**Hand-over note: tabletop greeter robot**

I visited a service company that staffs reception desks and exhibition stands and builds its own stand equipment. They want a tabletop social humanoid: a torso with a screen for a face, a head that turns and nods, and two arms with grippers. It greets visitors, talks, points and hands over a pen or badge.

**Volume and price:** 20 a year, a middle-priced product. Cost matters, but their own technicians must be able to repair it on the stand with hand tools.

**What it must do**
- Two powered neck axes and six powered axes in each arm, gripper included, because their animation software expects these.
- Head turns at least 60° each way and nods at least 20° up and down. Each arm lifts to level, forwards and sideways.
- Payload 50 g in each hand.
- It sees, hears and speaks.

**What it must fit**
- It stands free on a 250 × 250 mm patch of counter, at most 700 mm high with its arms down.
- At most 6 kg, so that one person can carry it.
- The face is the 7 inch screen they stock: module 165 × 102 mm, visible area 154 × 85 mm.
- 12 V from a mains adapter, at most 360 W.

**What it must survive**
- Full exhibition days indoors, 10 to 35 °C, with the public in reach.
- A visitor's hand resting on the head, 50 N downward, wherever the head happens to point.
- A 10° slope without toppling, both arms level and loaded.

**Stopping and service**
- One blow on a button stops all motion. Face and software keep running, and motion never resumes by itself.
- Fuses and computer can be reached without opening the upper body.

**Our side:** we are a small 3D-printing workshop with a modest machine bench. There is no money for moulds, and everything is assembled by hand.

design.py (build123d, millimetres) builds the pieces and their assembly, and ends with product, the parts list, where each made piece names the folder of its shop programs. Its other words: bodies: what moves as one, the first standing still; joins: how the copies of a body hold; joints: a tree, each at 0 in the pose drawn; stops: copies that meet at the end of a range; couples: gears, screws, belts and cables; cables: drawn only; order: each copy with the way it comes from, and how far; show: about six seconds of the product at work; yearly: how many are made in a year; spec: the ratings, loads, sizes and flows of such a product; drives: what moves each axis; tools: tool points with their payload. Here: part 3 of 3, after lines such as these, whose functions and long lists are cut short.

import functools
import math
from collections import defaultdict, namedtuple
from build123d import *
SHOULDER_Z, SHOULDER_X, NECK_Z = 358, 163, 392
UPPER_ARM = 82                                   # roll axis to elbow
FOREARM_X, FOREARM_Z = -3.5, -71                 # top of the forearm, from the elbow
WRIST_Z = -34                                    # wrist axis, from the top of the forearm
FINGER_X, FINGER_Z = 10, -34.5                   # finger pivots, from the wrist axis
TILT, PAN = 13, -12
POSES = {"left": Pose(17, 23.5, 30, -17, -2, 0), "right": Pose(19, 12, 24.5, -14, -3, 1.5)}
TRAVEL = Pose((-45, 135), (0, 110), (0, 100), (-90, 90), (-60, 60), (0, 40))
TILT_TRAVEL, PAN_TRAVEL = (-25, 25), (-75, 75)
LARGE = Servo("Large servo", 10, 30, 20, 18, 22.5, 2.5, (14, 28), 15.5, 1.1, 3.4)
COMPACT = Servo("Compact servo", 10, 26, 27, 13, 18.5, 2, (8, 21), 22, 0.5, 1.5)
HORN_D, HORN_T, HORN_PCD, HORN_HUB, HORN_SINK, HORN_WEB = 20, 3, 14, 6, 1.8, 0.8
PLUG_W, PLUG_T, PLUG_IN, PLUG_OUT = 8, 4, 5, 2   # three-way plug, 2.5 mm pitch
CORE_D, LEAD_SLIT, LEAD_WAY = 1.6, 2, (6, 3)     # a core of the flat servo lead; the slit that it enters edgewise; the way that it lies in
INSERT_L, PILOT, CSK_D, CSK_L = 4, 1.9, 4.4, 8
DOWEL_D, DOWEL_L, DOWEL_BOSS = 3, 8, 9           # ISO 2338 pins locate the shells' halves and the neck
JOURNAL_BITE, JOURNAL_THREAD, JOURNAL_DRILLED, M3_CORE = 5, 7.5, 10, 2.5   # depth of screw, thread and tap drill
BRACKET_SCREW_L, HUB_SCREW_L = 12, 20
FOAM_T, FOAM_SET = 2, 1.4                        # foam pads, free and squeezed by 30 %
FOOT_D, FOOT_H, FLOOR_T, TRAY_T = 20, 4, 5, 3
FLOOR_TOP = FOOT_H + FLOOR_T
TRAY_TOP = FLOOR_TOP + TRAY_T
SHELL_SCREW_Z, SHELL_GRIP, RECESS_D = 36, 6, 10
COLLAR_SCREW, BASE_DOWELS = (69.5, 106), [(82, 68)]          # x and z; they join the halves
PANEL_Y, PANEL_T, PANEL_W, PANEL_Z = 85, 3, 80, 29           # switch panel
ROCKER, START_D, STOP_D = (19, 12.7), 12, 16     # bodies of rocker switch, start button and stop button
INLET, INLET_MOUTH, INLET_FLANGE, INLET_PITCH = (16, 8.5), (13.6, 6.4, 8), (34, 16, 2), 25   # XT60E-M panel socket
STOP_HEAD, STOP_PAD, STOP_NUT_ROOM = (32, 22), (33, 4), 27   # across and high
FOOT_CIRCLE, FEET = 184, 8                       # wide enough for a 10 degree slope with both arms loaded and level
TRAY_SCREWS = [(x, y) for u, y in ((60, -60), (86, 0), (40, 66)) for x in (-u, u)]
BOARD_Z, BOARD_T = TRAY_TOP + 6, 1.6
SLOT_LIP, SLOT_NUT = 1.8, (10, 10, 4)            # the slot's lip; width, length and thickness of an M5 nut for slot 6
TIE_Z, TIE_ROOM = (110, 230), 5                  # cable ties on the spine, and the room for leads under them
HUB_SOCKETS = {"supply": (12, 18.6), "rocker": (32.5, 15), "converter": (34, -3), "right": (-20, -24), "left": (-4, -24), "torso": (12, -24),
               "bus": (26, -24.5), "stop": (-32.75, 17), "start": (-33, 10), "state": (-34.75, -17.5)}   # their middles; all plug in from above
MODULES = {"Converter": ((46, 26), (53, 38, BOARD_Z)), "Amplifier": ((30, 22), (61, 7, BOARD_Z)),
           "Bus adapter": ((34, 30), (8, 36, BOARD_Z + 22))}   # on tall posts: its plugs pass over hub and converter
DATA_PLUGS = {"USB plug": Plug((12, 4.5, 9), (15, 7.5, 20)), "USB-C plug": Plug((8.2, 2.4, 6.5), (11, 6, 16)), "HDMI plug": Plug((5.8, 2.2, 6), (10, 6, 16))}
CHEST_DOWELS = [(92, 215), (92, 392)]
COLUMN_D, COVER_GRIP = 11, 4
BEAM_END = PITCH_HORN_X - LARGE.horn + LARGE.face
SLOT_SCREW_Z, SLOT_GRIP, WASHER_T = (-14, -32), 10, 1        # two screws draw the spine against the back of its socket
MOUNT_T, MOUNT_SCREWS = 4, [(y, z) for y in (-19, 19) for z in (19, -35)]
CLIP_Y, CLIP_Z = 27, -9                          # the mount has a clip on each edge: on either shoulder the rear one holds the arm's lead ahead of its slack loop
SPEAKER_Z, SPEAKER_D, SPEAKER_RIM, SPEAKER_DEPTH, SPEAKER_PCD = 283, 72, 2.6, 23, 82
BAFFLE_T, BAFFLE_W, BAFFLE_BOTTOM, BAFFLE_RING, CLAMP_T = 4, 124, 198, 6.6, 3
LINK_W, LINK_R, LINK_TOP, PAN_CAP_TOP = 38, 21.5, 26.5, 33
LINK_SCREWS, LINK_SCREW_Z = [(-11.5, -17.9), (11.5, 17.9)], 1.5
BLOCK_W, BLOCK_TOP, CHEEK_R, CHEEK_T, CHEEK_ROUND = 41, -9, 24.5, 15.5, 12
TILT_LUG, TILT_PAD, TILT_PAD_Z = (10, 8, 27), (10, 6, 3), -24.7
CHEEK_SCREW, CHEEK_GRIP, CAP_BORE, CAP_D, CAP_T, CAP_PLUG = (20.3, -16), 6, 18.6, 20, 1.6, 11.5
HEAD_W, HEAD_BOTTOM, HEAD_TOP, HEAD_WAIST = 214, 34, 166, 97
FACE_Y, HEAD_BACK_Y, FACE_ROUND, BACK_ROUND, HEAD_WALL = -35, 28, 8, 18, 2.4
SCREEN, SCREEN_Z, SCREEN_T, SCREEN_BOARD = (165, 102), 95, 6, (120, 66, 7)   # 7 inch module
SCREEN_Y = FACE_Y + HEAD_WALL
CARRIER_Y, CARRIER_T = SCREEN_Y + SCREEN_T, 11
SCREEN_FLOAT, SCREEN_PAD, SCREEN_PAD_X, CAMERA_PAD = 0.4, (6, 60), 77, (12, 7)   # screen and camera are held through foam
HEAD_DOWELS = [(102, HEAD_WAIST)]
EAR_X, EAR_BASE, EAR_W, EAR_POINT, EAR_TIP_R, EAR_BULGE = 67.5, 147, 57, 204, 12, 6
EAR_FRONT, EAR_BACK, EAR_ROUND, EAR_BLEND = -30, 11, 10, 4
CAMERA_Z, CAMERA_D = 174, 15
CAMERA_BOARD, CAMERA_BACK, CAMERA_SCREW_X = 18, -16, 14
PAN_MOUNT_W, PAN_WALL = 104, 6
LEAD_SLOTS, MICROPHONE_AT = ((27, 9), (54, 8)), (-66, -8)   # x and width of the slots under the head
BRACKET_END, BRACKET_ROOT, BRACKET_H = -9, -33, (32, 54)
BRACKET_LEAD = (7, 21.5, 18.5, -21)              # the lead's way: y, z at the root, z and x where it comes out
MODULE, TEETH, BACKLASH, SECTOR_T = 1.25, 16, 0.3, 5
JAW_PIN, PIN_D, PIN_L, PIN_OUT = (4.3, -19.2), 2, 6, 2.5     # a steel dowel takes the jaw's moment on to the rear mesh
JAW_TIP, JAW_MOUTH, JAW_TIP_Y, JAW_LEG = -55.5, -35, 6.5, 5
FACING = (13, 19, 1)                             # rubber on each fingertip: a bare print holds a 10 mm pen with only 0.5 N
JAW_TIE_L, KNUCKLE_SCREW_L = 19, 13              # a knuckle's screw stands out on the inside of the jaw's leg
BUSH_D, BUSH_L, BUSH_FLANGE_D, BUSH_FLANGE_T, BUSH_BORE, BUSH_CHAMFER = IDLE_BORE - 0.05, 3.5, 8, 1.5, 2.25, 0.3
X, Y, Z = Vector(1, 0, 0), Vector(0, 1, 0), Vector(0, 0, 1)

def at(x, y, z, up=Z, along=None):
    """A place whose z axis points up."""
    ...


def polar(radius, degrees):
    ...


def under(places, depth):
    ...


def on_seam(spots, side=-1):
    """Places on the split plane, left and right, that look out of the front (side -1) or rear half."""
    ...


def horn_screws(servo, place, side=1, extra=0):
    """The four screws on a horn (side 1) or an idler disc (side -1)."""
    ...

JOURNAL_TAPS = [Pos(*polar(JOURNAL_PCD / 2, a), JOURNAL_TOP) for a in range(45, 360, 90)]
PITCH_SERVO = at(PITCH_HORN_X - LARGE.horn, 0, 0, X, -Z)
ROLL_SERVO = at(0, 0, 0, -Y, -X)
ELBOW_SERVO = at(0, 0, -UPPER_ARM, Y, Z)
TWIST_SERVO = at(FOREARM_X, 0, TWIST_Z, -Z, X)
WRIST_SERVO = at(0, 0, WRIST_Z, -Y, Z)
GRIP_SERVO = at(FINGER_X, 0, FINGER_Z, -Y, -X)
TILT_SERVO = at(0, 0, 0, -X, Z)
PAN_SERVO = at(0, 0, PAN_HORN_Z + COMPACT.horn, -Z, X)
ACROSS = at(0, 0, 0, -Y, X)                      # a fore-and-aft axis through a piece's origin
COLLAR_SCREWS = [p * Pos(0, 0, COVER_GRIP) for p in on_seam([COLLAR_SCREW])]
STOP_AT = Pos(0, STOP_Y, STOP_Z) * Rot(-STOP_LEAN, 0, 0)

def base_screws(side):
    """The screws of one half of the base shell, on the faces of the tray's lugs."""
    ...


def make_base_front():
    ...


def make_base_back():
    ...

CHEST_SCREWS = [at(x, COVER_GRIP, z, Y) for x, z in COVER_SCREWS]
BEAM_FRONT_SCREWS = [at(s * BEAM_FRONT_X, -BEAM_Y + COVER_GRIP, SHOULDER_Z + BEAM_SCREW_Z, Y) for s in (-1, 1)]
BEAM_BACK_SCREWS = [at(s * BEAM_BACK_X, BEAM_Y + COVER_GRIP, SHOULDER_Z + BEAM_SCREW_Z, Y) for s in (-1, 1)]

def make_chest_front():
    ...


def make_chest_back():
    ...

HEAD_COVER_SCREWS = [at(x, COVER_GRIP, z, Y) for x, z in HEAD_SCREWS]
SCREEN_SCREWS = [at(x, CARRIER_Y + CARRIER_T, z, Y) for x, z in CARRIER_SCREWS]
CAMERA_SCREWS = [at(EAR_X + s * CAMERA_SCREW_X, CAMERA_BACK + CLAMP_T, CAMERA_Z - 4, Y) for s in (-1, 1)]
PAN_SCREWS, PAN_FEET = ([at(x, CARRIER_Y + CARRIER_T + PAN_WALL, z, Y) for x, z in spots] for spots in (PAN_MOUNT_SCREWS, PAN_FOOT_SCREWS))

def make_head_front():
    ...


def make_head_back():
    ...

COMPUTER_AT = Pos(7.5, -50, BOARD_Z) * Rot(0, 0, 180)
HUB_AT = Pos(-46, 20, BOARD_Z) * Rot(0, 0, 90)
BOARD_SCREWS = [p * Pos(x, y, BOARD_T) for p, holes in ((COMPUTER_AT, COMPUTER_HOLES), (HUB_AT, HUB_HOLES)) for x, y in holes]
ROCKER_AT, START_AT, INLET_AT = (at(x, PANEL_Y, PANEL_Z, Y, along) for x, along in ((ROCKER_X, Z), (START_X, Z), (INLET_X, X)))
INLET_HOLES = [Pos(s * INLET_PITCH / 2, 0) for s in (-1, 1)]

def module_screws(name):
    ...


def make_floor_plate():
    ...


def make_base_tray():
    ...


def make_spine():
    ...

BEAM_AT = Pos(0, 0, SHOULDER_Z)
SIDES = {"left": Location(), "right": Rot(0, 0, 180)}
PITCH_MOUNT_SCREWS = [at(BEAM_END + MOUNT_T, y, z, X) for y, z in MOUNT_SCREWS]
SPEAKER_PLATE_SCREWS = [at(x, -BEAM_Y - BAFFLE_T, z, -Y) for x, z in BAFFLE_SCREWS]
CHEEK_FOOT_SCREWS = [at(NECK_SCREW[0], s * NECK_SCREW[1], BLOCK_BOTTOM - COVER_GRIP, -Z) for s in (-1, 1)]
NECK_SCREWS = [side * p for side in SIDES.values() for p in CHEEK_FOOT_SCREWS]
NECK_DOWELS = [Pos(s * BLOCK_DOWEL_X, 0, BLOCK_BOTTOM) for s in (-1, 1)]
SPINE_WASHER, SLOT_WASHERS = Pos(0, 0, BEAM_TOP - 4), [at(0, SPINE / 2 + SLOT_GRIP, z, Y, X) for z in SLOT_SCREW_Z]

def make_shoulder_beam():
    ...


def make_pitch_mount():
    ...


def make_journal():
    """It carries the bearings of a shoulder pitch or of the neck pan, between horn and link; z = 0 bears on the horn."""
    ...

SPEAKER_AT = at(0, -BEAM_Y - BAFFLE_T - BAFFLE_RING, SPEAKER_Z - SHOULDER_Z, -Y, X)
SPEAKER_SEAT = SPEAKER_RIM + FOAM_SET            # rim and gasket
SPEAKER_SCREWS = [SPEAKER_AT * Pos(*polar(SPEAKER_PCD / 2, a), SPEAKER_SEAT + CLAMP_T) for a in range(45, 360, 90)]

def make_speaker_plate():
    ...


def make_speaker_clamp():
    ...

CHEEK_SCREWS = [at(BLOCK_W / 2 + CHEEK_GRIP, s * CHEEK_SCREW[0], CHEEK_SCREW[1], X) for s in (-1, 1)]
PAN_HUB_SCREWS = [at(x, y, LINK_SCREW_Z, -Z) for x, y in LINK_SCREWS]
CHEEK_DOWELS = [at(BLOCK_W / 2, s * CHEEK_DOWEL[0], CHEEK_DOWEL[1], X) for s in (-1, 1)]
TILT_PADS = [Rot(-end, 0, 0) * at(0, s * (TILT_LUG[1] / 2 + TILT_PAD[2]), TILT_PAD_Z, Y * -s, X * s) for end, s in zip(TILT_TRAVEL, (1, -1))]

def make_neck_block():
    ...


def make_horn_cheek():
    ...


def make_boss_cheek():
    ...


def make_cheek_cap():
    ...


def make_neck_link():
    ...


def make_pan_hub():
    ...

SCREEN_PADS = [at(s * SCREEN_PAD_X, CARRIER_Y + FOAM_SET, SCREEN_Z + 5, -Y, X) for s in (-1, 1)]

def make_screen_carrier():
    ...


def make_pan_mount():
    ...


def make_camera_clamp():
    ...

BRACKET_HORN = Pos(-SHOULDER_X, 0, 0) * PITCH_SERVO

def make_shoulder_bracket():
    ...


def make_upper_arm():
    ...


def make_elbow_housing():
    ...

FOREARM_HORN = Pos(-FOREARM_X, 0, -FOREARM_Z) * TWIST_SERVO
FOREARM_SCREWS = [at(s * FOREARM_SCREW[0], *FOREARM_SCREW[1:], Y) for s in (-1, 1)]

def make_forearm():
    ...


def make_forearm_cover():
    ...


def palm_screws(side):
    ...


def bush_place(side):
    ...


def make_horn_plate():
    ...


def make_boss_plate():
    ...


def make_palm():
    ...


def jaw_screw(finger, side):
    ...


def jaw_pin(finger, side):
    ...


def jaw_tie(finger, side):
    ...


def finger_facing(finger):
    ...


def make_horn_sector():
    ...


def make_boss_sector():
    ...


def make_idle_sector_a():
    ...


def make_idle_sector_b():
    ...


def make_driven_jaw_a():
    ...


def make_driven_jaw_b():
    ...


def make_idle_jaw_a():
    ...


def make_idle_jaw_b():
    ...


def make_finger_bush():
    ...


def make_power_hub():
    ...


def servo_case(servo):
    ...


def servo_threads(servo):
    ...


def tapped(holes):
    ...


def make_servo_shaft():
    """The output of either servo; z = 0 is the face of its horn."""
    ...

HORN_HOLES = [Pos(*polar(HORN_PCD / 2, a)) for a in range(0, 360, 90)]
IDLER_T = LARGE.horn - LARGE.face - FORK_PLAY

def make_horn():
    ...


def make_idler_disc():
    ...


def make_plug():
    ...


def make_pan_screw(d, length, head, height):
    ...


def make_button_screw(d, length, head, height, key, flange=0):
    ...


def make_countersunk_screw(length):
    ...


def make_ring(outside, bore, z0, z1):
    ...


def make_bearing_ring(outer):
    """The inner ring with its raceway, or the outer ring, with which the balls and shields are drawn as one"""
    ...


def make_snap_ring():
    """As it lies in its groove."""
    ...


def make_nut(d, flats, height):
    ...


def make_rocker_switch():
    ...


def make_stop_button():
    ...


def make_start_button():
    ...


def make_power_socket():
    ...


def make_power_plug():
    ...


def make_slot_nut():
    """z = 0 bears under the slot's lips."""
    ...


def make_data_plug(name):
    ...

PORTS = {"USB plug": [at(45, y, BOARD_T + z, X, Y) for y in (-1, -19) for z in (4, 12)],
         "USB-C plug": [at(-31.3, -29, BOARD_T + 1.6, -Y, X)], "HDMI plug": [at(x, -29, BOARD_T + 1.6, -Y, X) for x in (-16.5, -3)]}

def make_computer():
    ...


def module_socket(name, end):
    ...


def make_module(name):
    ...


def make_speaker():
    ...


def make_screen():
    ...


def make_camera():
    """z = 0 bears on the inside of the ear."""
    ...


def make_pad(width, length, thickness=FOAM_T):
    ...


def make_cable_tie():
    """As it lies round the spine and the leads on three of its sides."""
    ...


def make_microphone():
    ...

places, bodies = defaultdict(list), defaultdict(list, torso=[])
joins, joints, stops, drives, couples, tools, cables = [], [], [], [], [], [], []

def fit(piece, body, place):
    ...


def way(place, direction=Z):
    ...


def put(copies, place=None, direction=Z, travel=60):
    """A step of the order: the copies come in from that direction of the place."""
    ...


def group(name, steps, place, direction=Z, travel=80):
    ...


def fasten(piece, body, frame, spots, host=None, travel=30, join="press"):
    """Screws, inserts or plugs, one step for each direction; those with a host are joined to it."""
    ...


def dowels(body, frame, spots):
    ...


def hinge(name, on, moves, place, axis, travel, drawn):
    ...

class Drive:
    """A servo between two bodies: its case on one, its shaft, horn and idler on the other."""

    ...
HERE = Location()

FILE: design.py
def build_frame():
    floor = fit("Floor plate", "torso", Pos(0, 0, FOOT_H))
    feet = [fit("Foot", "torso", Pos(*polar(FOOT_CIRCLE / 2, 90 + 360 * k / FEET), FOOT_H)) for k in range(FEET)]
    joins.extend([foot, floor, "glue"] for foot in feet)
    tray = fit("Base tray", "torso", HERE)
    steps = put(tray) + fasten("Insert M3", "torso", HERE, under(base_screws(-1) + base_screws(1), SHELL_GRIP), tray)
    steps += fasten("Insert M2.5", "torso", HERE, under(BOARD_SCREWS, BOARD_T) + [INLET_AT * p for p in INLET_HOLES], tray)
    steps = put(floor) + put(feet, HERE, -Z, 10) + group("tray", steps, HERE)
    steps += fasten("Screw M3x6", "torso", HERE, [Pos(x, y, TRAY_TOP) for x, y in TRAY_SCREWS])
    steps += fasten("Start button", "torso", HERE, [START_AT]) + fasten("Start nut", "torso", START_AT, [at(0, 0, -PANEL_T, -Z, X)], travel=25)
    steps += fasten("Rocker switch", "torso", HERE, [ROCKER_AT], tray, 40, "snap") + fasten("Power socket", "torso", HERE, [INLET_AT])
    steps += fasten("Screw M2.5x6", "torso", INLET_AT * Pos(0, 0, INLET_FLANGE[2]), INLET_HOLES)
    boards = [fit("Computer", "torso", COMPUTER_AT), fit("Power hub", "torso", HUB_AT)] + [fit(name, "torso", Pos(*spot)) for name, (_, spot) in MODULES.items()]
    steps += put(boards, HERE) + fasten("Screw M2.5x6", "torso", HERE, BOARD_SCREWS)
    steps += fasten("Tapping screw", "torso", HERE, [p for name in MODULES for p in module_screws(name)])
    for name, used in (("USB plug", 3), ("USB-C plug", 1), ("HDMI plug", 1)):
        steps += fasten(name, "torso", COMPUTER_AT, PORTS[name][:used], boards[0], 12)
    for name, end in (("Servo plug", -1), ("USB-C plug", 1)):
        steps += fasten(name, "torso", Pos(*MODULES["Bus adapter"][1]), [module_socket("Bus adapter", end)], "Bus adapter-1", 12)
    steps += put(spine := fit("Spine", "torso", Pos(0, 0, FLOOR_TOP)), HERE) + fasten("Screw M5x16", "torso", HERE, [at(0, 0, FOOT_H, -Z)])
    ties = [fit("Cable tie", "torso", Pos(0, 0, z)) for z in TIE_Z]
    joins.extend([tie, spine, "tie"] for tie in ties)
    beam = fit("Shoulder beam", "torso", BEAM_AT)
    seats = [BEAM_AT * side * p for side in SIDES.values() for p in under(PITCH_MOUNT_SCREWS, MOUNT_T)] + [BEAM_AT * p for p in under(SPEAKER_PLATE_SCREWS, BAFFLE_T)]
    seats += under(BEAM_BACK_SCREWS, COVER_GRIP)
    aside = put(beam) + fasten("Insert M3", "torso", HERE, seats, beam) + fasten("Washer M5", "torso", BEAM_AT, SLOT_WASHERS)
    aside += fasten("Screw M5x16", "torso", BEAM_AT, under(SLOT_WASHERS, -WASHER_T))
    for spot in under(SLOT_WASHERS, SLOT_GRIP + SLOT_LIP):   # the nuts hang loose on their screws, and run down the spine's slot with the beam
        aside += [{"put": [fit("Slot nut", "torso", BEAM_AT * spot)], "path": [[0, -6, 0], [0, 0, -40]]}]
    steps += group("beam", aside, HERE) + fasten("Washer M5", "torso", BEAM_AT, [SPINE_WASHER])
    return steps + fasten("Screw M5x20", "torso", BEAM_AT, under([SPINE_WASHER], -WASHER_T)), ties


def build_speaker():
    plate = fit("Speaker plate", "torso", BEAM_AT)
    speaker = put(plate) + fasten("Insert M3", "torso", BEAM_AT, under(SPEAKER_SCREWS, CLAMP_T), plate)
    speaker += put(fit("Speaker", "torso", BEAM_AT * SPEAKER_AT), SPEAKER_AT)
    for piece, z in (("Speaker gasket", SPEAKER_RIM), ("Speaker clamp", SPEAKER_SEAT)):
        speaker += put(fit(piece, "torso", BEAM_AT * SPEAKER_AT * Pos(0, 0, z)), SPEAKER_AT)
    speaker += fasten("Screw M3x8", "torso", BEAM_AT, SPEAKER_SCREWS)
    return group("speaker", speaker, SPEAKER_AT) + fasten("Screw M3x8", "torso", BEAM_AT, SPEAKER_PLATE_SCREWS)


Arm = namedtuple("Arm", "bracket upper elbow forearm hand pitch_drive roll_drive elbow_drive twist_drive wrist_drive grip_drive")

def build_arm(name):
    pose, side, s = POSES[name], SIDES[name], 1 if name == "left" else -1
    bracket_body, upper_body, elbow_body, forearm_body, hand_body, finger_body, idle_body = (
        f"{name} {link}" for link in ("shoulder", "upper arm", "elbow housing", "forearm", "hand", "driven finger", "idle finger"))
    shoulder = Pos(s * SHOULDER_X, 0, SHOULDER_Z) * Rot(-pose.pitch, 0, 0)
    bracket = shoulder * Rot(0, 90 - 90 * s, 0)
    upper = shoulder * Rot(0, -s * pose.roll, 0)
    bent = upper * Pos(0, 0, -UPPER_ARM) * Rot(0, s * pose.elbow, 0)
    elbow = bent * side
    forearm = elbow * Pos(FOREARM_X, 0, FOREARM_Z) * Rot(0, 0, pose.twist)
    hand = forearm * Pos(0, 0, WRIST_Z) * Rot(0, pose.wrist, 0)
    fingers = {k: hand * Pos(k * FINGER_X, 0, FINGER_Z) * Rot(0, -k * pose.grip, 0) for k in (1, -1)}

    hinge(f"{name} shoulder pitch", "torso", bracket_body, shoulder, -X, TRAVEL.pitch, pose.pitch)
    hinge(f"{name} shoulder roll", bracket_body, upper_body, upper, -Y * s, TRAVEL.roll, pose.roll)
    hinge(f"{name} elbow", upper_body, elbow_body, elbow, Y, TRAVEL.elbow, pose.elbow)
    hinge(f"{name} forearm roll", elbow_body, forearm_body, forearm, Z, TRAVEL.twist, pose.twist)
    hinge(f"{name} wrist", forearm_body, hand_body, hand, Y, TRAVEL.wrist, pose.wrist)
    hinge(f"{name} grip", hand_body, finger_body, fingers[1], -Y, TRAVEL.grip, pose.grip)
    hinge(f"{name} idle grip", hand_body, idle_body, fingers[-1], Y, TRAVEL.grip, pose.grip)
    pitch = Drive(f"{name} shoulder pitch", LARGE, "torso", BEAM_AT * side * PITCH_SERVO, bracket_body, bracket * BRACKET_HORN, 90)
    roll = Drive(f"{name} shoulder roll", LARGE, bracket_body, bracket * ROLL_SERVO, upper_body, upper * ACROSS, 90)
    bend = Drive(f"{name} elbow", LARGE, upper_body, upper * ELBOW_SERVO, elbow_body, bent * at(0, 0, 0, Y, Z), 120)
    twist = Drive(f"{name} forearm roll", COMPACT, elbow_body, elbow * TWIST_SERVO, forearm_body, forearm * FOREARM_HORN, 120)
    wrist = Drive(f"{name} wrist", COMPACT, forearm_body, forearm * WRIST_SERVO, hand_body, hand * ACROSS, 120)
    grip = Drive(f"{name} grip", COMPACT, hand_body, hand * GRIP_SERVO, finger_body, fingers[1] * ACROSS, 120)

    mount = fit("Pitch mount", "torso", BEAM_AT * side)
    outer = rear = int(s < 0)                    # which side socket each large servo uses
    steps = group(f"{name} pitch drive", pitch.into(mount), side, X) + fasten("Screw M3x8", "torso", BEAM_AT * side, PITCH_MOUNT_SCREWS) + pitch.plug(rear)
    steps += put(fit("Shoulder bracket", bracket_body, bracket), bracket, X) + pitch.link_screws(BRACKET_SCREW_L)
    steps += put(roll.unit, bracket, X) + roll.case_screws(1, -1) + roll.horn() + roll.idler() + roll.plug(1 - outer)

    aside = put(fit("Upper arm", upper_body, upper)) + put(bend.unit, upper, -Z) + bend.case_screws(1, -1) + bend.horn() + bend.idler() + bend.plug(outer)
    steps += group(f"{name} upper arm set", aside, upper, -Z) + roll.horn_screws(1, -1)

    aside = put(fit("Elbow housing", elbow_body, elbow)) + put(twist.unit, elbow, X) + twist.case_screws(-1) + twist.horn() + twist.plug(0)
    steps += group(f"{name} elbow set", aside, elbow, -Z) + bend.horn_screws(1, -1)

    steps += put(fit("Forearm", forearm_body, forearm), forearm, -Z) + twist.horn_screws(1, travel=70)
    steps += put(wrist.unit, forearm, -Z) + wrist.case_screws(1) + put(fit("Forearm cover", forearm_body, forearm), forearm, Y, 25)
    steps += fasten("Bush screw", forearm_body, forearm, FOREARM_SCREWS) + wrist.case_screws(-1) + wrist.horn() + wrist.plug(0)

    aside = put(fit("Horn plate", hand_body, hand)) + put(grip.unit, hand, Y) + grip.case_screws(1) + grip.horn() + grip.plug(2)
    aside += put(fit("Palm", hand_body, hand), hand, Y) + fasten("Countersunk screw", hand_body, hand, palm_screws(-1))
    steps += group(f"{name} hand set", aside, hand, -Y) + wrist.horn_screws(1)
    steps += put(fit("Boss plate", hand_body, hand), hand, Y) + grip.case_screws(-1) + fasten("Countersunk screw", hand_body, hand, palm_screws(1)) + wrist.boss_screw()

    owner = {1: finger_body, -1: idle_body}
    sectors = {(k, face): fit(piece, owner[k], fingers[k]) for (k, face), piece in
               {(1, -1): "Horn sector", (1, 1): "Boss sector", (-1, -1): "Idle sector A", (-1, 1): "Idle sector B"}.items()}
    for face in (-1, 1):
        bush = hand * bush_place(face)
        steps += put(sectors[1, face], hand, Y * face, 25)
        steps += grip.boss_screw() if face > 0 else fasten("Screw M2x8", finger_body, grip.output, horn_screws(COMPACT, HERE, extra=SECTOR_T - COMPACT.grip))
        steps += put(sectors[-1, face], hand, Y * face, 25) + put(fit("Finger bush", hand_body, bush), bush, Z, 15)
        steps += fasten("Bush screw", hand_body, bush, [Pos(0, 0, BUSH_L + BUSH_FLANGE_T)])
        for k, piece in ((1, "Driven jaw"), (-1, "Idle jaw")):
            if face < 0:
                aside = put(half := fit(piece + " A", owner[k], fingers[k])) + put(jaw := fit(piece + " B", owner[k], fingers[k]), hand, Y, 25)
                aside += fasten("Jaw screw", owner[k], fingers[k], [jaw_tie(k, -1), jaw_tie(k, 1)])
                aside += fasten("Finger facing", owner[k], fingers[k], [finger_facing(k)], half, 10, "glue")
                for host, end in ((half, -1), (jaw, 1)):
                    aside += fasten("Jaw pin", owner[k], fingers[k], [jaw_pin(k, end)], host, 10)
                steps += group(f"{name} {piece.lower()} set", aside, hand, Y, 50)
            steps += fasten("Knuckle screw", owner[k], fingers[k], [jaw_screw(k, face)])
    couples.append({"follows": f"{name} idle grip", "drive": f"{name} grip", "ratio": 1, "between": [sectors[-1, -1], sectors[1, -1]]})
    tools.append({"on": jaw, "at": list((hand * Pos(0, 0, FINGER_Z + (JAW_TIP + JAW_MOUTH) / 2)).position), "payload_kg": 0.05})
    frames = zip((bracket_body, upper_body, elbow_body, forearm_body, hand_body), (shoulder, upper, elbow, forearm, hand))
    return steps, Arm(*frames, pitch, roll, bend, twist, wrist, grip)


NECK_AT = Pos(0, 0, NECK_Z)
LINK_AT = NECK_AT * Rot(-TILT, 0, 0)
HEAD_AT = LINK_AT * Rot(0, 0, PAN)


def build_head():
    hinge("neck tilt", "torso", "neck", NECK_AT, -X, TILT_TRAVEL, TILT)
    hinge("neck pan", "neck", "head", HEAD_AT, Z, PAN_TRAVEL, PAN)
    tilt = Drive("neck tilt", COMPACT, "neck", LINK_AT * TILT_SERVO, "torso", NECK_AT * TILT_SERVO, 60, True)
    pan = Drive("neck pan", COMPACT, "head", HEAD_AT * PAN_SERVO, "neck", LINK_AT * PAN_SERVO, 90, True)
    neck, front, carrier = fit("Neck block", "torso", NECK_AT), fit("Head front", "head", HEAD_AT), fit("Screen carrier", "head", HEAD_AT)
    mount, hub = fit("Pan mount", "head", HEAD_AT), fit("Pan hub", "neck", LINK_AT)
    cheek_screws = [side * p for side in SIDES.values() for p in CHEEK_SCREWS]
    aside = put(neck) + fasten("Insert M3", "torso", NECK_AT, under(cheek_screws, CHEEK_GRIP), neck)
    for spot, end in zip(TILT_PADS, TILT_TRAVEL):
        joins.append([pad := fit("Tilt pad", "torso", NECK_AT * spot), neck, "glue"])
        stops.append({"joint": "neck tilt", "at": end - TILT, "between": ["Neck link-1", pad]})
        aside += [{"put": [pad], "path": [way(spot, Z * 4), [0, 0, -20]]}]
    steps = aside + dowels("torso", NECK_AT, [side * p for side in SIDES.values() for p in CHEEK_DOWELS])

    head = put(front) + fasten("Insert M3", "head", HEAD_AT, under(HEAD_COVER_SCREWS, COVER_GRIP) + under(SCREEN_SCREWS, CARRIER_T) + under(PAN_FEET, PAN_WALL), front)
    head += put(fit("Screen", "head", HEAD_AT * at(0, SCREEN_Y, SCREEN_Z, -Y, X)), HEAD_AT, Y)
    aside = put(carrier) + fasten("Insert M3", "head", HEAD_AT, under(PAN_SCREWS, PAN_WALL), carrier) + fasten("Screen pad", "head", HEAD_AT, SCREEN_PADS, carrier, join="glue")
    head += group("carrier set", aside, HEAD_AT, Y) + fasten("Screw M3x16", "head", HEAD_AT, SCREEN_SCREWS)
    head += put(fit("Camera", "head", HEAD_AT * at(EAR_X, EAR_FRONT + HEAD_WALL, CAMERA_Z, -Y, X)), HEAD_AT, Y)
    bar = HEAD_AT * at(EAR_X, CAMERA_BACK, CAMERA_SCREWS[0].position.Z, Y, X)
    aside = put(clamp := fit("Camera clamp", "head", bar)) + fasten("Camera pad", "head", bar, [at(0, 0, 0, -Z, X)], clamp, join="glue")
    head += group("camera clamp set", aside, HEAD_AT, Y) + fasten("Bush screw", "head", HEAD_AT, CAMERA_SCREWS)
    seat = HEAD_AT * Pos(*MICROPHONE_AT, HEAD_BOTTOM + HEAD_WALL)
    foam, microphone = fit("Microphone foam", "head", seat), fit("Microphone", "head", seat * Pos(0, 0, FOAM_T))
    joins.extend([[foam, front, "glue"], [microphone, foam, "glue"]])
    head += put(foam, HEAD_AT, Z, 10) + put(microphone, HEAD_AT, Z, 10)
    aside = put(hub) + fasten("Insert M3", "neck", LINK_AT, under(PAN_HUB_SCREWS, LINK_TOP - LINK_SCREW_Z), hub)
    aside = pan.into(mount) + pan.plug(1) + group("pan hub set", aside, LINK_AT, -Z) + pan.link_screws(HUB_SCREW_L)
    head += group("pan drive", aside, HEAD_AT, Y) + fasten("Screw M3x10", "head", HEAD_AT, PAN_SCREWS + PAN_FEET)
    aside = put(fit("Neck link", "neck", LINK_AT)) + put(tilt.unit, LINK_AT) + tilt.case_screws(1, -1) + tilt.horn() + tilt.plug(0)
    head += group("tilt drive", aside, LINK_AT, -Z) + fasten("Screw M3x30", "neck", LINK_AT, PAN_HUB_SCREWS, travel=60)
    head += dowels("head", HEAD_AT, on_seam(HEAD_DOWELS)) + put(fit("Head back", "head", HEAD_AT), HEAD_AT, Y) + fasten("Screw M3x8", "head", HEAD_AT, HEAD_COVER_SCREWS, travel=40)

    steps += group("head set", head, HERE)
    for piece, side in zip(("Boss cheek", "Horn cheek"), SIDES.values()):
        cheek_copy = fit(piece, "torso", NECK_AT * side)
        aside = put(cheek_copy) + fasten("Insert M3", "torso", NECK_AT * side, under(CHEEK_FOOT_SCREWS, COVER_GRIP), cheek_copy)
        steps += group(f"{piece.lower()} set", aside, side, X) + fasten("Screw M3x10", "torso", NECK_AT * side, CHEEK_SCREWS)
        steps += tilt.boss_screw() if piece == "Boss cheek" else fasten("Screw M2x8", "torso", tilt.output, horn_screws(COMPACT, HERE, extra=BLOCK_W / 2 - COMPACT.horn))
        steps += fasten("Cheek cap", "torso", NECK_AT * side, [at(BLOCK_W / 2 + CHEEK_T, 0, 0, X)], cheek_copy, 15, "snap")
    steps = dowels("torso", NECK_AT, NECK_DOWELS) + group("neck set", steps, HERE) + fasten("Screw M3x8", "torso", NECK_AT, NECK_SCREWS, travel=60)
    return steps, tilt, pan


def build_shells():
    front = fit("Chest front", "torso", HERE)
    aside = put(front) + fasten("Insert M3", "torso", HERE, under(CHEST_SCREWS + BEAM_FRONT_SCREWS, COVER_GRIP), front) + dowels("torso", HERE, on_seam(CHEST_DOWELS))
    steps = group("chest set", aside, HERE, -Y, 130) + fasten("Screw M3x8", "torso", HERE, BEAM_FRONT_SCREWS, travel=60)
    steps += put(fit("Chest back", "torso", HERE), HERE, Y, 130) + fasten("Screw M3x8", "torso", HERE, CHEST_SCREWS + BEAM_BACK_SCREWS, travel=60)
    front = fit("Base front", "torso", HERE)
    aside = put(front) + fasten("Insert M3", "torso", HERE, under(COLLAR_SCREWS, COVER_GRIP), front) + dowels("torso", HERE, on_seam(BASE_DOWELS))
    steps += group("base front set", aside, HERE, -Y, 130) + fasten("Screw M3x10", "torso", HERE, base_screws(-1))
    aside = put(fit("Base back", "torso", HERE)) + fasten("Stop button", "torso", HERE, [STOP_AT]) + fasten("Stop nut", "torso", STOP_AT, [at(0, 0, -STOP_PAD[1], -Z)])
    steps += group("base back set", aside, HERE, Y, 130) + fasten("Screw M3x10", "torso", HERE, base_screws(1)) + fasten("Screw M3x8", "torso", HERE, COLLAR_SCREWS, travel=60)
    return steps + fasten("Power plug", "torso", INLET_AT, [Pos(0, 0, INLET_FLANGE[2])], "Power socket-1", 15)


order, cable_ties = build_frame()
arms = {}
for arm_name in SIDES:
    arm_steps, arms[arm_name] = build_arm(arm_name)
    order += arm_steps
head_steps, tilt_drive, pan_drive = build_head()
order += head_steps + build_speaker() + [{"put": cable_ties, "in_place": "tied"}] + build_shells()


# ---- Electrics
# All of it is low voltage
# 12 V, 33 A: mains adapter > XT60 socket > hub J1 (XT60), on 2.5 mm2. All 14 servos stalled draw 27.4 A, the logic 2.4 A; a gesture takes about 5 A.
# 12 V logic rail, 2.4 A: hub J1 > 4 A fuse > J2, rocker switch > stop circuit and, buffered by 1000 uF, J3 > converter, on 2 x 0.33 mm2.
# 12 V servo rail, 27.4 A: hub J1 > relay K1, 40 A > three outlets, each with a 10 A fuse, a 10 A plug and a flat lead of 3 x 0.75 mm2.
#   Each servo holds its own driver and encoder, and has no brake. At stall it draws 2.7 A (large) or 1.4 A (compact), and cuts out after 2 s.
#   J4, 9.6 A at stall: right shoulder roll, elbow, forearm roll, wrist, grip. J5, 9.6 A: the left arm likewise.
#   J6, 8.2 A: right and left shoulder pitch, neck tilt, neck pan.
#   Each lead runs on unbroken past its servos, with a 3 A plug spliced on at each: a plug carries one servo only. The splices are drawn as part of the plugs
#   The third core is the data line: computer > USB > bus adapter > hub J7.
# Stop circuit, 0.1 A: logic rail > J8, stop button > J9, start button > coils of K1 and K2. One contact of K2 bridges the start button.
#   Stop button or rocker drop both relays, and the servos stay dead until start is pressed. K2's other contact tells the computer: J10 > GPIO.
# 5 V, 5 A: converter > computer and screen. The stop button leaves this rail on; the computer's card is read-only, so the rocker may cut it.
#   Computer > HDMI > screen; USB > camera, which has an input for the microphone; USB > amplifier > speaker.

def lead(points, start, end, cores=3, d=CORE_D, across=X):
    """A lead of cores side by side through (body, place) points; it leaves along start and arrives along end. A third item of a point turns its width that way."""
    spots = [point[1].position for point in points]
    ways = [Vector(start), *[((b - a).normalized() + (c - b).normalized()).normalized() for a, b, c in zip(spots, spots[1:], spots[2:])], Vector(end)]
    sides, across = [], Vector(across)
    for heading, (_, _, *laid) in zip(ways, points):
        if laid:
            across = laid[0] * math.copysign(1, laid[0].dot(across))
        across = (across - heading * heading.dot(across)).normalized() if cores > 1 else across
        sides.append(across)
    for k in range(cores):
        shift = (k - (cores - 1) / 2) * d
        cables.append({"d": d, "finish": "black rubber", "through": [[body, list(spot + side * shift), list(heading)] for (body, *_), spot, side, heading in zip(points, spots, sides, ways)]})


def on(link, *points, x=1, y=1):
    body, frame = link
    return [(body, frame * Pos(x * u, y * v, w)) for u, v, w in points]


def flat(link, axis, *points, x=1):
    """Points at which a flat lead's width lies along that axis of the link."""
    return [(*point, Vector(way(link[1], axis))) for point in on(link, *points, x=x)]


def bus(first, between, last, across):
    """A servo lead from one plug to the next."""
    lead([first, *between, last], way(first[1]), way(last[1], -Z), across=across)


def on_hub(name):
    return "torso", HUB_AT * Pos(*HUB_SOCKETS[name], BOARD_T)


def on_module(name, end, plug=0):
    return "torso", Pos(*MODULES[name][1]) * module_socket(name, end) * Pos(0, 0, plug)


def wire(first, between, last, cores=2, d=1.6, across=X):
    lead([first, *on(TORSO, *between), last], way(first[1]), way(last[1], -Z), cores, d, across)


def tied(x, y):
    """Up the spine, under its ties."""
    return [(x, y, z + dz) for z in TIE_Z for dz in (-6, 6)]


TORSO, LINK, HEAD = ("torso", HERE), ("neck", LINK_AT), ("head", HEAD_AT)
# The loops that hang outside each arm: shoulder to elbow, round the elbow, down to the wrist, and on to the gripper
LOOPS = {
    "left": ([(7, 11, 20), (19, 14, 21), (28, 16, 7), (27, 16, -20), (19, 16, -52), (25, 9, -66), (28, -2, -72), (21, -9.5, -74)],
             [(33, -5, -23), (43, 0, -46), (46, 5, -66), (39, 10, -73), (32, 9, -58), (31, 4, -34), (25, 2, -22), (16, 0, -20)],
             [(2, 0, -19.5), (-20, -3, -17), (-40, -4, -27), (-47, 0, -50), (-39, 9, -78)], [(-16, 29, -20), (-4, 27, -19)],
             [(2, 27, -18), (13, 37, -25), (24, 34, -38), (27, 21, -44)], [(33, 10, -20), (30, 4, -31)]),
    "right": ([(4, 11, 20), (15, 17, 20), (27, 19, 4), (26, 18, -20), (19, 16, -54), (24, 8, -70), (26, -3, -74), (20, -9.5, -74)],
              [(30, 9, -16), (41, 7, -22), (45, 0, -32), (36, -4, -32), (27, -2, -22), (17, 0, -20)],
              [(2, 0, -19.5), (-20, 3, -18), (-46, 8, -32), (-56, 14, -60), (-50, 20, -83), (-34, 27, -90)], [(-15, 31, -15), (-3, 27, -18)],
              [(1, 28, -18), (8, 37, -27), (15, 34, -39), (22, 22, -51)], [(28, 13, -25), (29, 5, -33)])}
ELBOW_LEAD = [(18, -10, -79), (22, -8, -87)]     # from the elbow's plug into its loop
PITCH_SLACK = [(115, 27, 346), (117, 27, 338), (115, 23, 328), (117, 15, 324), (122, 11, 329), (124, 16, 337), (124, 24, 348), (122, 25, 362), (122, 19, 373)]   # inside the dome

for arm_name, arm in arms.items():
    s, (shoulder_loop, elbow_loop, long_loop, long_end, wrist_loop, wrist_end) = 1 if arm_name == "left" else -1, LOOPS[arm_name]
    fore_aft, (way_y, way_high, way_low, way_out) = way(arm.upper[1], Y), BRACKET_LEAD
    rise = on(TORSO, *([(-21, 17, 56), (4, 23, 72), (17, 10, 88)] if s > 0 else [(-21, 1, 55)])) + flat(TORSO, Y, *tied(12.5, 2.5), x=s)
    rise += on(TORSO, (40, 18, 285), (72, 29, 330), x=s) + flat(TORSO, Z, *[(BEAM_END + x, CLIP_Y, SHOULDER_Z + CLIP_Z) for x in (-6, MOUNT_T)], x=s)
    rise += on(TORSO, *PITCH_SLACK, x=s) + flat(arm.bracket, Y, (BRACKET_ROOT, way_y, way_high), (way_out, way_y, way_low), (-13, 8.5, 17.5), x=s)
    bus(on_hub(arm_name), rise, arm.roll_drive.socket(1), Y)
    bus(arm.roll_drive.socket(-1), on(arm.upper, *shoulder_loop, x=s), arm.elbow_drive.socket(1), fore_aft)
    bus(arm.elbow_drive.socket(-1), on(arm.upper, *ELBOW_LEAD, x=s) + on(arm.elbow, *elbow_loop), arm.twist_drive.socket(1), fore_aft)
    bus(arm.twist_drive.socket(-1), on(arm.elbow, *long_loop) + on(arm.forearm, *long_end), arm.wrist_drive.socket(1), fore_aft)
    bus(arm.wrist_drive.socket(-1), on(arm.forearm, *wrist_loop) + on(arm.hand, *wrist_end), arm.grip_drive.socket(), way(arm.forearm[1]))

# Up the spine to the right shoulder, behind the beam to the left one, and on to the neck
TILT_SLACK = [(16, 33, 374), *[(16, 42 + y, 384.5 + z) for y, z in (polar(8, turn) for turn in range(-90, 91, 45))]]   # a bow behind the neck, which pays out as the head nods
RIGHT_PITCH, LEFT_PITCH = arms["right"].pitch_drive, arms["left"].pitch_drive
bus(on_hub("torso"), on(TORSO, (-23, 30, 44), (-20, 26, 66), (-11, 17, 88)) + flat(TORSO, X, *tied(-7, 12.5)) + on(TORSO, (-40, 28, 280), (-66, 35, 322), (-75, 30, 343), (-76.5, 22, 350)), RIGHT_PITCH.socket(1), Y)
bus(RIGHT_PITCH.socket(-1), on(TORSO, (-76, 22, 354), (-66, 30, 353), (-30, 33, 352), (30, 34, 353), (64, 30, 351), (76, 23, 350)), LEFT_PITCH.socket(1), Z)
bus(LEFT_PITCH.socket(-1), on(TORSO, (76, 20, 354), (66, 28, 356), (34, 28, 358), (19, 28, 366)) + flat(TORSO, X, *TILT_SLACK) + on(LINK, (17, 28, 9)) + flat(LINK, Z, (18.5, 19, 13), (19, 7, 13)), tilt_drive.socket(-1), Z)
bus(tilt_drive.socket(1), flat(LINK, Z, (19, 8, 18.5), (19, 21, 18.5)) + on(LINK, (23, 35, 14), (34, 44, 8), (45, 31, 11))
    + on(HEAD, (52, 14, 22), (54, 10, 36), (52, 9, 62), (44, 6, 96), (27, 1, 104)), pan_drive.socket(), way(LINK_AT, Y))

# Supply, stop circuit and boards in the base; the stop button's lead is long enough to lay the base's back aside
ROCKER_TABS, START_TABS, STOP_TABS, INLET_TABS = (("torso", place * at(0, 0, -depth, -Z)) for place, depth in ((ROCKER_AT, 17), (START_AT, 17), (STOP_AT, 22), (INLET_AT, 14)))
wire(INLET_TABS, [(16, 61, 36), (10, 57, 56), (-14, 48, 64), (-44, 40, 62), (-57, 38.6, 46)], on_hub("supply"), 2, 2.8)
wire(ROCKER_TABS, [(-29, 61, 35), (-40, 56, 46), (-55, 53, 47), (-61, 52.5, 38)], on_hub("rocker"))
wire(START_TABS, [(-13, 60, 33), (-28, 50, 48), (-50, 16, 52), (-55, -8, 47), (-56, -13, 36)], on_hub("start"), d=1.2)
wire(STOP_TABS, [(-2, 57, 54), (-8, 46, 74), (-22, 38, 104), (-48, 22, 108), (-60, -4, 78), (-63, -12, 44)], on_hub("stop"), d=1.2)
wire(on_hub("state"), [(-28, -16, 36), (-20, -36, 44), (-4, -66, 44), (0, -74, 37)], ("torso", COMPUTER_AT * Pos(7.5, 24.5, BOARD_T + 8.5)), d=1.2, across=Y)
wire(on_module("Bus adapter", -1, PLUG_OUT), [(-17, 38, 45), (-21, 45, 38)], on_hub("bus"), 2, 1.4, Y)
USB_PORTS, (POWER_PORT,), (VIDEO_PORT, _) = ([("torso", COMPUTER_AT * port * Pos(0, 0, DATA_PLUGS[name].body[2])) for port in ports] for name, ports in PORTS.items())
wire(on_hub("converter"), [(-43, 54, 27), (-40, 54, 33), (-32, 54, 35), (-14, 53, 28), (20, 56, 27), (56, 48, 37), (76, 39, 42), (85, 38, 33)], on_module("Converter", 1), across=Y)
wire(on_module("Converter", -1), [(23, 34, 24), (23, 24, 24), (34, 14, 23), (38.8, 4, 21.5)], POWER_PORT, across=Z)
wire(USB_PORTS[2], [(-69, -31, 30), (-64, -28, 48), (-16, -26, 62), (30, -14, 62), (56, 12, 54), (57, 28, 47), (49, 35.5, 45.6)], on_module("Bus adapter", 1, DATA_PLUGS["USB-C plug"].body[2]), 1, 3)
wire(USB_PORTS[0], [(-72, -49, 29), (-66, -43, 49), (-20, -36, 56), (50, -22, 52), (82, 0, 42), (86, 7, 28)], on_module("Amplifier", 1), 1, 3)
wire(on_module("Amplifier", -1), [(41, 5, 36), (24, -3, 70), *tied(12.5, -4.5), (21, -5, 262)], ("torso", BEAM_AT * SPEAKER_AT * at(12, 0, -SPEAKER_DEPTH, -Z)), across=Y)

# Up the spine, in a slack loop behind the neck, and into the head
SCREEN_EDGE = [("head", HEAD_AT * at(x, CARRIER_Y + SCREEN_BOARD[2], z, Y)) for x, z in ((44, 108), (44, 122))]
CAMERA_PINS = [("head", HEAD_AT * at(EAR_X + x, CAMERA_BACK - FOAM_SET, CAMERA_Z + 4, Y)) for x in (4, -4)]
for k, (port, rise, inside, end, cores, d) in enumerate((
        (VIDEO_PORT, [(24, 5, 25), (20, 12, 54)], [(40, 0, 96)], SCREEN_EDGE[0], 1, 2.5),
        (on_module("Converter", -1), [(18, 36, 25), (16, 24, 28), (22, 17, 44), (14, 26, 76)], [(40, 6, 104)], SCREEN_EDGE[1], 2, 1.4),
        (USB_PORTS[1], [(-66, -49, 37), (-52, -38, 58), (-26, 14, 76), (-8, 22, 88)], [(54, 12, 120), (68, 5, 160)], CAMERA_PINS[0], 1, 2.5))):
    x, y = 7 - 4.5 * k, 4 + 4.5 * k
    lead([port, *on(TORSO, *rise, *tied(x, 12.5), (x, 28, 300), (x, 29.5, 372), (x, 42, 388), (x + 2, 62, 394)), *on(LINK, (x + 8, 64, 24 + 2 * k), (x + 15, 42, 20 + 2 * k)),
          *on(HEAD, (28 + k, y + 4, 28), (29.5, y, 40), (33, y, 58), (35, y, 76), *inside), end], way(port[1]), way(end[1], -Z), cores, d, Y)
lead([CAMERA_PINS[1], *on(HEAD, (62, -6, 172), (52, -2, 150), (-30, 0, 140), (-70, -6, 100), (-73, -11, 60)),
      *on(HEAD, (MICROPHONE_AT[0] - 7, MICROPHONE_AT[1], HEAD_BOTTOM + HEAD_WALL + FOAM_T + BOARD_T + 3))], way(HEAD_AT, Y), way(HEAD_AT, -Z), 2, 1)

# The adapter's lead lies on the table
SUPPLY_LEAD_D, ON_TABLE = 6.5, [(70, 178), (104, 186), (128, 180), (163, 230), (208, 267), (250, 329), (280, 360)]
lead([("torso", INLET_AT * Pos(0, 0, INLET_FLANGE[2] + 26)), *on(TORSO, (30, 144, 17), *[(x, y, SUPPLY_LEAD_D / 2) for x, y in ON_TABLE])], Y, Vector(1, 1, 0).normalized(), 1, SUPPLY_LEAD_D)


def copies(name, piece):
    return [place * piece for place in places[name]]


if __name__ == "__main__":
    assembly = Compound(children=[
        *copies("Floor plate", make_floor_plate()),  # Floor plate
        *copies("Spine", make_spine()),  # Spine
        *copies("Base front", make_base_front()),  # Base front
        *copies("Base back", make_base_back()),  # Base back
        *copies("Chest front", make_chest_front()),  # Chest front
        *copies("Chest back", make_chest_back()),  # Chest back
        *copies("Head front", make_head_front()),  # Head front
        *copies("Head back", make_head_back()),  # Head back
        *copies("Base tray", make_base_tray()),  # Base tray
        *copies("Shoulder beam", make_shoulder_beam()),  # Shoulder beam
        *copies("Pitch mount", make_pitch_mount()),  # Pitch mount
        *copies("Speaker plate", make_speaker_plate()),  # Speaker plate
        *copies("Speaker clamp", make_speaker_clamp()),  # Speaker clamp
        *copies("Neck block", make_neck_block()),  # Neck block
        *copies("Horn cheek", make_horn_cheek()),  # Horn cheek
        *copies("Boss cheek", make_boss_cheek()),  # Boss cheek
        *copies("Neck link", make_neck_link()),  # Neck link
        *copies("Pan hub", make_pan_hub()),  # Pan hub
        *copies("Pan mount", make_pan_mount()),  # Pan mount
        *copies("Screen carrier", make_screen_carrier()),  # Screen carrier
        *copies("Camera clamp", make_camera_clamp()),  # Camera clamp
        *copies("Shoulder bracket", make_shoulder_bracket()),  # Shoulder bracket
        *copies("Upper arm", make_upper_arm()),  # Upper arm
        *copies("Elbow housing", make_elbow_housing()),  # Elbow housing
        *copies("Forearm", make_forearm()),  # Forearm
        *copies("Forearm cover", make_forearm_cover()),  # Forearm cover
        *copies("Horn plate", make_horn_plate()),  # Horn plate
        *copies("Boss plate", make_boss_plate()),  # Boss plate
        *copies("Palm", make_palm()),  # Palm
        *copies("Horn sector", make_horn_sector()),  # Horn sector
        *copies("Boss sector", make_boss_sector()),  # Boss sector
        *copies("Idle sector A", make_idle_sector_a()),  # Idle sector A
        *copies("Idle sector B", make_idle_sector_b()),  # Idle sector B
        *copies("Driven jaw A", make_driven_jaw_a()),  # Driven jaw A
        *copies("Driven jaw B", make_driven_jaw_b()),  # Driven jaw B
        *copies("Idle jaw A", make_idle_jaw_a()),  # Idle jaw A
        *copies("Idle jaw B", make_idle_jaw_b()),  # Idle jaw B
        *copies("Cheek cap", make_cheek_cap()),  # Cheek cap
        *copies("Finger bush", make_finger_bush()),  # Finger bush
        *copies("Journal", make_journal()),  # Journal
        *copies("Power hub", make_power_hub()),  # Power hub
        *copies("Large servo", servo_case(LARGE)),  # Large servo
        *copies("Compact servo", servo_case(COMPACT)),  # Compact servo
        *copies("Large servo shaft", make_servo_shaft()),  # Large servo shaft
        *copies("Compact servo shaft", make_servo_shaft()),  # Compact servo shaft
        *copies("Horn", make_horn()),  # Horn
        *copies("Idler disc", make_idler_disc()),  # Idler disc
        *copies("Servo plug", make_plug()),  # Servo plug
        *copies("Bearing outer ring", make_bearing_ring(True)),  # Bearing outer ring
        *copies("Bearing inner ring", make_bearing_ring(False)),  # Bearing inner ring
        *copies("Snap ring", make_snap_ring()),  # Snap ring
        *copies("Screen", make_screen()),  # Screen
        *copies("Camera", make_camera()),  # Camera
        *copies("Microphone", make_microphone()),  # Microphone
        *copies("Microphone foam", make_ring(14, 4, 0, FOAM_T)),  # Microphone foam
        *copies("Speaker", make_speaker()),  # Speaker
        *copies("Speaker gasket", make_ring(SPEAKER_D, SPEAKER_D - 7, 0, FOAM_T)),  # Speaker gasket
        *copies("Screen pad", make_pad(*SCREEN_PAD)),  # Screen pad
        *copies("Camera pad", make_pad(*CAMERA_PAD)),  # Camera pad
        *copies("Tilt pad", make_pad(*TILT_PAD)),  # Tilt pad
        *copies("Finger facing", make_pad(*FACING)),  # Finger facing
        *copies("Dowel", make_ring(DOWEL_D, 0, 0, DOWEL_L)),  # Dowel
        *copies("Slot nut", make_slot_nut()),  # Slot nut
        *copies("Washer M5", make_ring(10, 5.3, 0, WASHER_T)),  # Washer M5
        *copies("Cable tie", make_cable_tie()),  # Cable tie
        *copies("Jaw pin", make_ring(PIN_D, 0, 0, PIN_L)),  # Jaw pin
        *copies("USB plug", make_data_plug("USB plug")),  # USB plug
        *copies("USB-C plug", make_data_plug("USB-C plug")),  # USB-C plug
        *copies("HDMI plug", make_data_plug("HDMI plug")),  # HDMI plug
        *copies("Computer", make_computer()),  # Computer
        *copies("Converter", make_module("Converter")),  # Converter
        *copies("Bus adapter", make_module("Bus adapter")),  # Bus adapter
        *copies("Amplifier", make_module("Amplifier")),  # Amplifier
        *copies("Rocker switch", make_rocker_switch()),  # Rocker switch
        *copies("Stop button", make_stop_button()),  # Stop button

        *copies("Stop nut", make_nut(STOP_D, 19, 3)),  # Stop nut
        *copies("Power socket", make_power_socket()),  # Power socket
        *copies("Start button", make_start_button()),  # Start button
        *copies("Start nut", make_nut(START_D, 14, 2.5)),  # Start nut
        *copies("Power plug", make_power_plug()),  # Power plug
        *copies("Foot", make_ring(FOOT_D, 0, -FOOT_H, 0)),  # Foot
        *copies("Insert M3", make_ring(4, 3, -INSERT_L, 0)),  # Insert M3
        *copies("Insert M2.5", make_ring(3.5, 2.5, -INSERT_L, 0)),  # Insert M2.5
        *copies("Screw M2x6", make_pan_screw(2, 6, 4, 1.6)),  # Screw M2x6
        *copies("Screw M2x8", make_pan_screw(2, 8, 4, 1.6)),  # Screw M2x8
        *copies("Screw M2.5x6", make_pan_screw(2.5, 6, 5, 2.1)),  # Screw M2.5x6
        *copies("Screw M3x8", make_pan_screw(3, 8, 5.6, 2.4)),  # Screw M3x8
        *copies("Screw M3x10", make_pan_screw(3, 10, 5.6, 2.4)),  # Screw M3x10
        *copies("Screw M3x16", make_pan_screw(3, 16, 5.6, 2.4)),  # Screw M3x16
        *copies("Screw M3x30", make_pan_screw(3, 30, 5.6, 2.4)),  # Screw M3x30
        *copies("Screw M3x6", make_button_screw(3, 6, 5.7, 1.65, 2)),  # Screw M3x6
        *copies("Screw M3x12", make_button_screw(3, BRACKET_SCREW_L, 5.7, 1.65, 2)),  # Screw M3x12
        *copies("Screw M3x20", make_button_screw(3, HUB_SCREW_L, 5.7, 1.65, 2)),  # Screw M3x20
        *copies("Screw M5x16", make_button_screw(5, 16, 9.5, 2.75, 3)),  # Screw M5x16
        *copies("Screw M5x20", make_button_screw(5, 20, 9.5, 2.75, 3)),  # Screw M5x20
        *copies("Horn screw", make_button_screw(3, 6, 5.7, 1.65, 2)),  # Horn screw
        *copies("Boss screw", make_button_screw(3, 5, 5.2, 1.65, 2, 6.9)),  # Boss screw
        *copies("Tapping screw", make_pan_screw(2.2, 6.5, 4.2, 1.8)),  # Tapping screw
        *copies("Bush screw", make_pan_screw(2.2, 9.5, 4.2, 1.8)),  # Bush screw
        *copies("Countersunk screw", make_countersunk_screw(CSK_L)),  # Countersunk screw
        *copies("Knuckle screw", make_countersunk_screw(KNUCKLE_SCREW_L)),  # Knuckle screw
        *copies("Jaw screw", make_countersunk_screw(JAW_TIE_L)),  # Jaw screw
    ])


def printed(names, material, finish):
    return {name: {"folder": name.lower().replace(" ", "_"), "material": material, "finish": finish} for name in names}


def unit(name, grams, finish, **more):
    return {"bought": name, "grams": grams, "finish": finish, **more}


def tapping(length):
    return [{"male": True, "d": 2.2, "pitch": -0.8, "from": [0, 0, -1.1], "to": [0, 0, -length]}]


def moves(seconds, **angles):
    return {"move": {name.replace("_", " "): angle for name, angle in angles.items()}, "seconds": seconds}


YELLOW = ["Base front", "Base back", "Chest front", "Chest back", "Head front", "Head back"]
WHITE = ["Base tray", "Shoulder beam", "Pitch mount", "Speaker plate", "Speaker clamp", "Neck block", "Horn cheek", "Boss cheek", "Neck link", "Pan hub",
         "Pan mount", "Screen carrier", "Camera clamp", "Shoulder bracket", "Upper arm", "Elbow housing", "Forearm", "Forearm cover", "Horn plate", "Boss plate", "Palm",
         "Horn sector", "Boss sector", "Idle sector A", "Idle sector B", "Driven jaw A", "Driven jaw B", "Idle jaw A", "Idle jaw B"]
LARGE_UNIT = "serial bus servo 12 V, 3.4 N m stall, 40 x 20 x 36, metal gears, magnetic encoder"
COMPACT_UNIT = "serial bus servo 12 V, 1.5 N m stall, 36 x 27 x 26, metal gears, magnetic encoder"
SHAFT_THREAD = tapped([(3, 0.5, Pos(0, 0, -HORN_SINK - HORN_WEB), 7.5 - HORN_WEB)])

product = {
    "name": "Tabletop social humanoid with screen head",
    "yearly": 20,
    "pieces": {
        **printed(YELLOW, "PLA", "#ecd000 plastic"),
        **printed(WHITE, "PETG", "white plastic"),
        **printed(["Cheek cap"], "PA12", "white plastic"),
        "Floor plate": {"folder": "floor_plate", "material": "mild steel S235", "finish": "zinc steel", "threads": tapped([(3, 0.5, Pos(x, y, FLOOR_T), FLOOR_T) for x, y in TRAY_SCREWS])},
        "Spine": {"folder": "spine", "material": "aluminium 6063-T6", "finish": "aluminium"},
        "Finger bush": {"folder": "finger_bush", "material": "acetal (POM)", "finish": "black plastic"},
        "Journal": {"folder": "journal", "material": "aluminium 6061-T6", "finish": "aluminium", "threads": tapped([(3, 0.5, p, JOURNAL_THREAD) for p in JOURNAL_TAPS])},
        "Power hub": {"folder": "power_hub", "material": "FR4", "finish": "green plastic"},
        "Large servo": unit(LARGE_UNIT, 61, "black plastic", threads=servo_threads(LARGE)),
        "Large servo shaft": unit(LARGE_UNIT, 1.2, "steel", material="steel", threads=SHAFT_THREAD),
        "Compact servo": unit(COMPACT_UNIT, 41, "black plastic", threads=servo_threads(COMPACT)),
        "Compact servo shaft": unit(COMPACT_UNIT, 1.2, "steel", material="steel", threads=SHAFT_THREAD),
        "Horn": unit("25T servo horn, 20 mm disc, 4 x M2", 2.5, "aluminium", material="aluminium", threads=tapped([(2, 0.4, p, HORN_T) for p in HORN_HOLES])),
        "Idler disc": unit("servo idler disc, 20 mm, 4 x M2", 3.1, "aluminium", material="aluminium", threads=tapped([(2, 0.4, p, IDLER_T) for p in HORN_HOLES])),
        "Servo plug": unit("keyed three-way servo bus plug, 2.5 mm pitch, 3 A", 0.3, "black plastic", material="PA6"),
        "Bearing outer ring": {"bought": "BEARING 6805"},
        "Bearing inner ring": {"bought": "BEARING 6805"},
        "Snap ring": unit("snap ring SB 37 for bores", 2.9, "blackened steel", material="spring steel", flexible=True),
        "Screen": unit("7 inch HDMI LCD, 1024 x 600, 5 V 3 W", 240, "#15181d glossy plastic"),
        "Camera": unit("USB camera module with 15 mm bezel, 5 V 1 W", 8, "black plastic"),
        "Microphone": unit("MEMS microphone board of the camera module, 0.1 W", 2, "green plastic"),
        "Microphone foam": unit("self-adhesive foam ring 14 x 4 x 2", 0.1, "black foam", material="foam"),
        "Speaker gasket": unit("foam gasket 72 x 65 x 2", 0.2, "black foam", material="foam"),
        "Screen pad": unit("self-adhesive foam strip 60 x 6 x 2", 0.1, "black foam", material="foam"),
        "Camera pad": unit("self-adhesive foam strip 12 x 7 x 2", 0.02, "black foam", material="foam"),
        "Cable tie": unit("cable tie 150 x 2.5", 0.4, "black plastic", material="PA6"),
        **{name: unit(f"moulded {name} of a ready-made lead", 3, "black plastic") for name in DATA_PLUGS},
        "Jaw pin": {"bought": f"ISO2338 {PIN_D}x{PIN_L}"},
        "Dowel": {"bought": f"ISO2338 {DOWEL_D}x{DOWEL_L}"},
        "Washer M5": {"bought": "ISO7089 M5"},
        "Slot nut": unit("sliding nut M5 for slot 6", 2, "zinc steel", material="steel", threads=tapped([(5, 0.8, Pos(0, 0, 1), SLOT_NUT[2])])),
        "Tilt pad": unit("self-adhesive rubber bumper 10 x 6 x 3", 0.2, "black rubber", material="rubber"),
        "Finger facing": unit("self-adhesive rubber strip 19 x 13 x 1", 0.3, "black rubber", material="rubber"),
        "Speaker": unit("loudspeaker 72 mm, 4 ohm 5 W", 110, "black plastic"),
        "Computer": unit("Raspberry Pi 4 single-board computer with heat sink, 5 V 7 W", 52, "green plastic"),
        "Converter": unit("step-down converter module 12 V to 5 V 5 A", 18, "blue plastic"),
        "Bus adapter": unit("USB to serial servo bus adapter, 5 V 0.2 W", 10, "blue plastic"),
        "Amplifier": unit("USB audio amplifier module, 5 V 3 W", 6, "blue plastic"),
        "Rocker switch": unit("snap-in rocker switch 19 x 13, 12 V 10 A", 4, "black plastic", material="PA6"),
        "Stop button": unit("latching emergency stop switch, 16 mm, 32 mm mushroom, normally closed, 12 V 10 A", 20, "red plastic", threads=[{"male": True, "d": STOP_D, "pitch": 1, "from": [0, 0, 0], "to": [0, 0, -12]}]),
        "Stop nut": unit("panel nut M16 x 1", 2, "steel", material="steel", threads=tapped([(STOP_D, 1, Pos(0, 0, 3), 3)])),
        "Start button": unit("momentary push button, 12 mm, normally open, 12 V 2 A", 5, "green plastic", threads=[{"male": True, "d": START_D, "pitch": 1, "from": [0, 0, 0], "to": [0, 0, -10]}]),
        "Start nut": unit("panel nut M12 x 1", 1.5, "steel", material="steel", threads=tapped([(START_D, 1, Pos(0, 0, 2.5), 2.5)])),
        "Power socket": unit("XT60E-M panel socket, 30 A, 60 A peak", 7, "black plastic"),
        "Power plug": unit("XT60 plug of the 12 V 33 A mains adapter", 6, "black plastic"),
        "Foot": {"bought": f"FOOT {FOOT_D}x{FOOT_H}"},
        **{f"Insert {size}": {"bought": f"INSERT {size}x{INSERT_L}"} for size in ("M3", "M2.5")},
        # The machine screws in horns, idler discs, journals, servo shafts, bosses and the spine have a nylon locking patch, which is not drawn
        **{f"Screw {size}": {"bought": f"ISO7045 {size}"} for size in ("M2x6", "M2x8", "M2.5x6", "M3x8", "M3x10", "M3x16", "M3x30")},
        **{f"Screw {size}": {"bought": f"ISO7380 {size}"} for size in ("M3x6", "M3x12", "M3x20", "M5x16", "M5x20")},
        "Horn screw": {"bought": "ISO7380 M3x6", "finish": "zinc steel"},
        "Boss screw": unit("flanged button head screw M3 x 5", 0.5, "steel", material="steel", threads=[{"male": True, "d": 3, "pitch": 0.5, "from": [0, 0, 0], "to": [0, 0, -5]}]),
        "Tapping screw": {"bought": "TAPPING 2.2x6.5"},
        "Bush screw": {"bought": "TAPPING 2.2x9.5"},
        "Countersunk screw": unit("countersunk tapping screw 2.2 x 8", 0.2, "steel", material="steel", threads=tapping(CSK_L)),
        "Knuckle screw": unit("countersunk tapping screw 2.2 x 13", 0.3, "steel", material="steel", threads=tapping(KNUCKLE_SCREW_L)),
        "Jaw screw": unit("countersunk tapping screw 2.2 x 19", 0.5, "steel", material="steel", threads=tapping(JAW_TIE_L)),
    },
    "bodies": dict(bodies),
    "joins": joins,
    "joints": joints,                            # the controller keeps the arms off the chest: an elbow's full bend needs the arm raised
    "stops": stops,
    "drives": drives,                            # the servos' own ratings; each absolute encoder's zero is stored with the links' flats against a square
    "couples": couples,
    "tools": tools,
    "cables": cables,
    "order": order,
    "show": [
        moves(1.2, neck_pan=40, neck_tilt=-15, left_shoulder_pitch=100, left_shoulder_roll=25, left_elbow=25, left_grip=35),
        moves(0.6, left_elbow=-15, left_wrist=-35, left_forearm_roll=50),
        moves(0.6, left_elbow=45, left_wrist=35, left_forearm_roll=-20),
        moves(1.4, neck_pan=-35, neck_tilt=0, left_shoulder_pitch=0, left_shoulder_roll=0, left_elbow=0, left_wrist=0, left_forearm_roll=0, left_grip=0,
              right_shoulder_pitch=35, right_shoulder_roll=60, right_elbow=-20, right_forearm_roll=70, right_wrist=-30, right_grip=35),
        moves(1.2, neck_pan=12, neck_tilt=-28, left_shoulder_pitch=55, left_elbow=20, left_grip=35, right_shoulder_pitch=50, right_shoulder_roll=10, right_elbow=25, right_forearm_roll=0, right_wrist=20),
        moves(1.2, neck_pan=0, neck_tilt=0, left_shoulder_pitch=0, left_elbow=0, left_grip=0, right_shoulder_pitch=0, right_shoulder_roll=0, right_elbow=0, right_wrist=0, right_grip=0),
    ],
    "spec": {"grams": 4800, "volts": 12, "watts": 360,
             "loads": [{"on": "Head front-1", "newtons": 50, "way": [0, 0, -1], "at": list((HEAD_AT * Pos(0, FACE_Y / 2, HEAD_TOP)).position)}]},   # a visitor's hand on the head
}
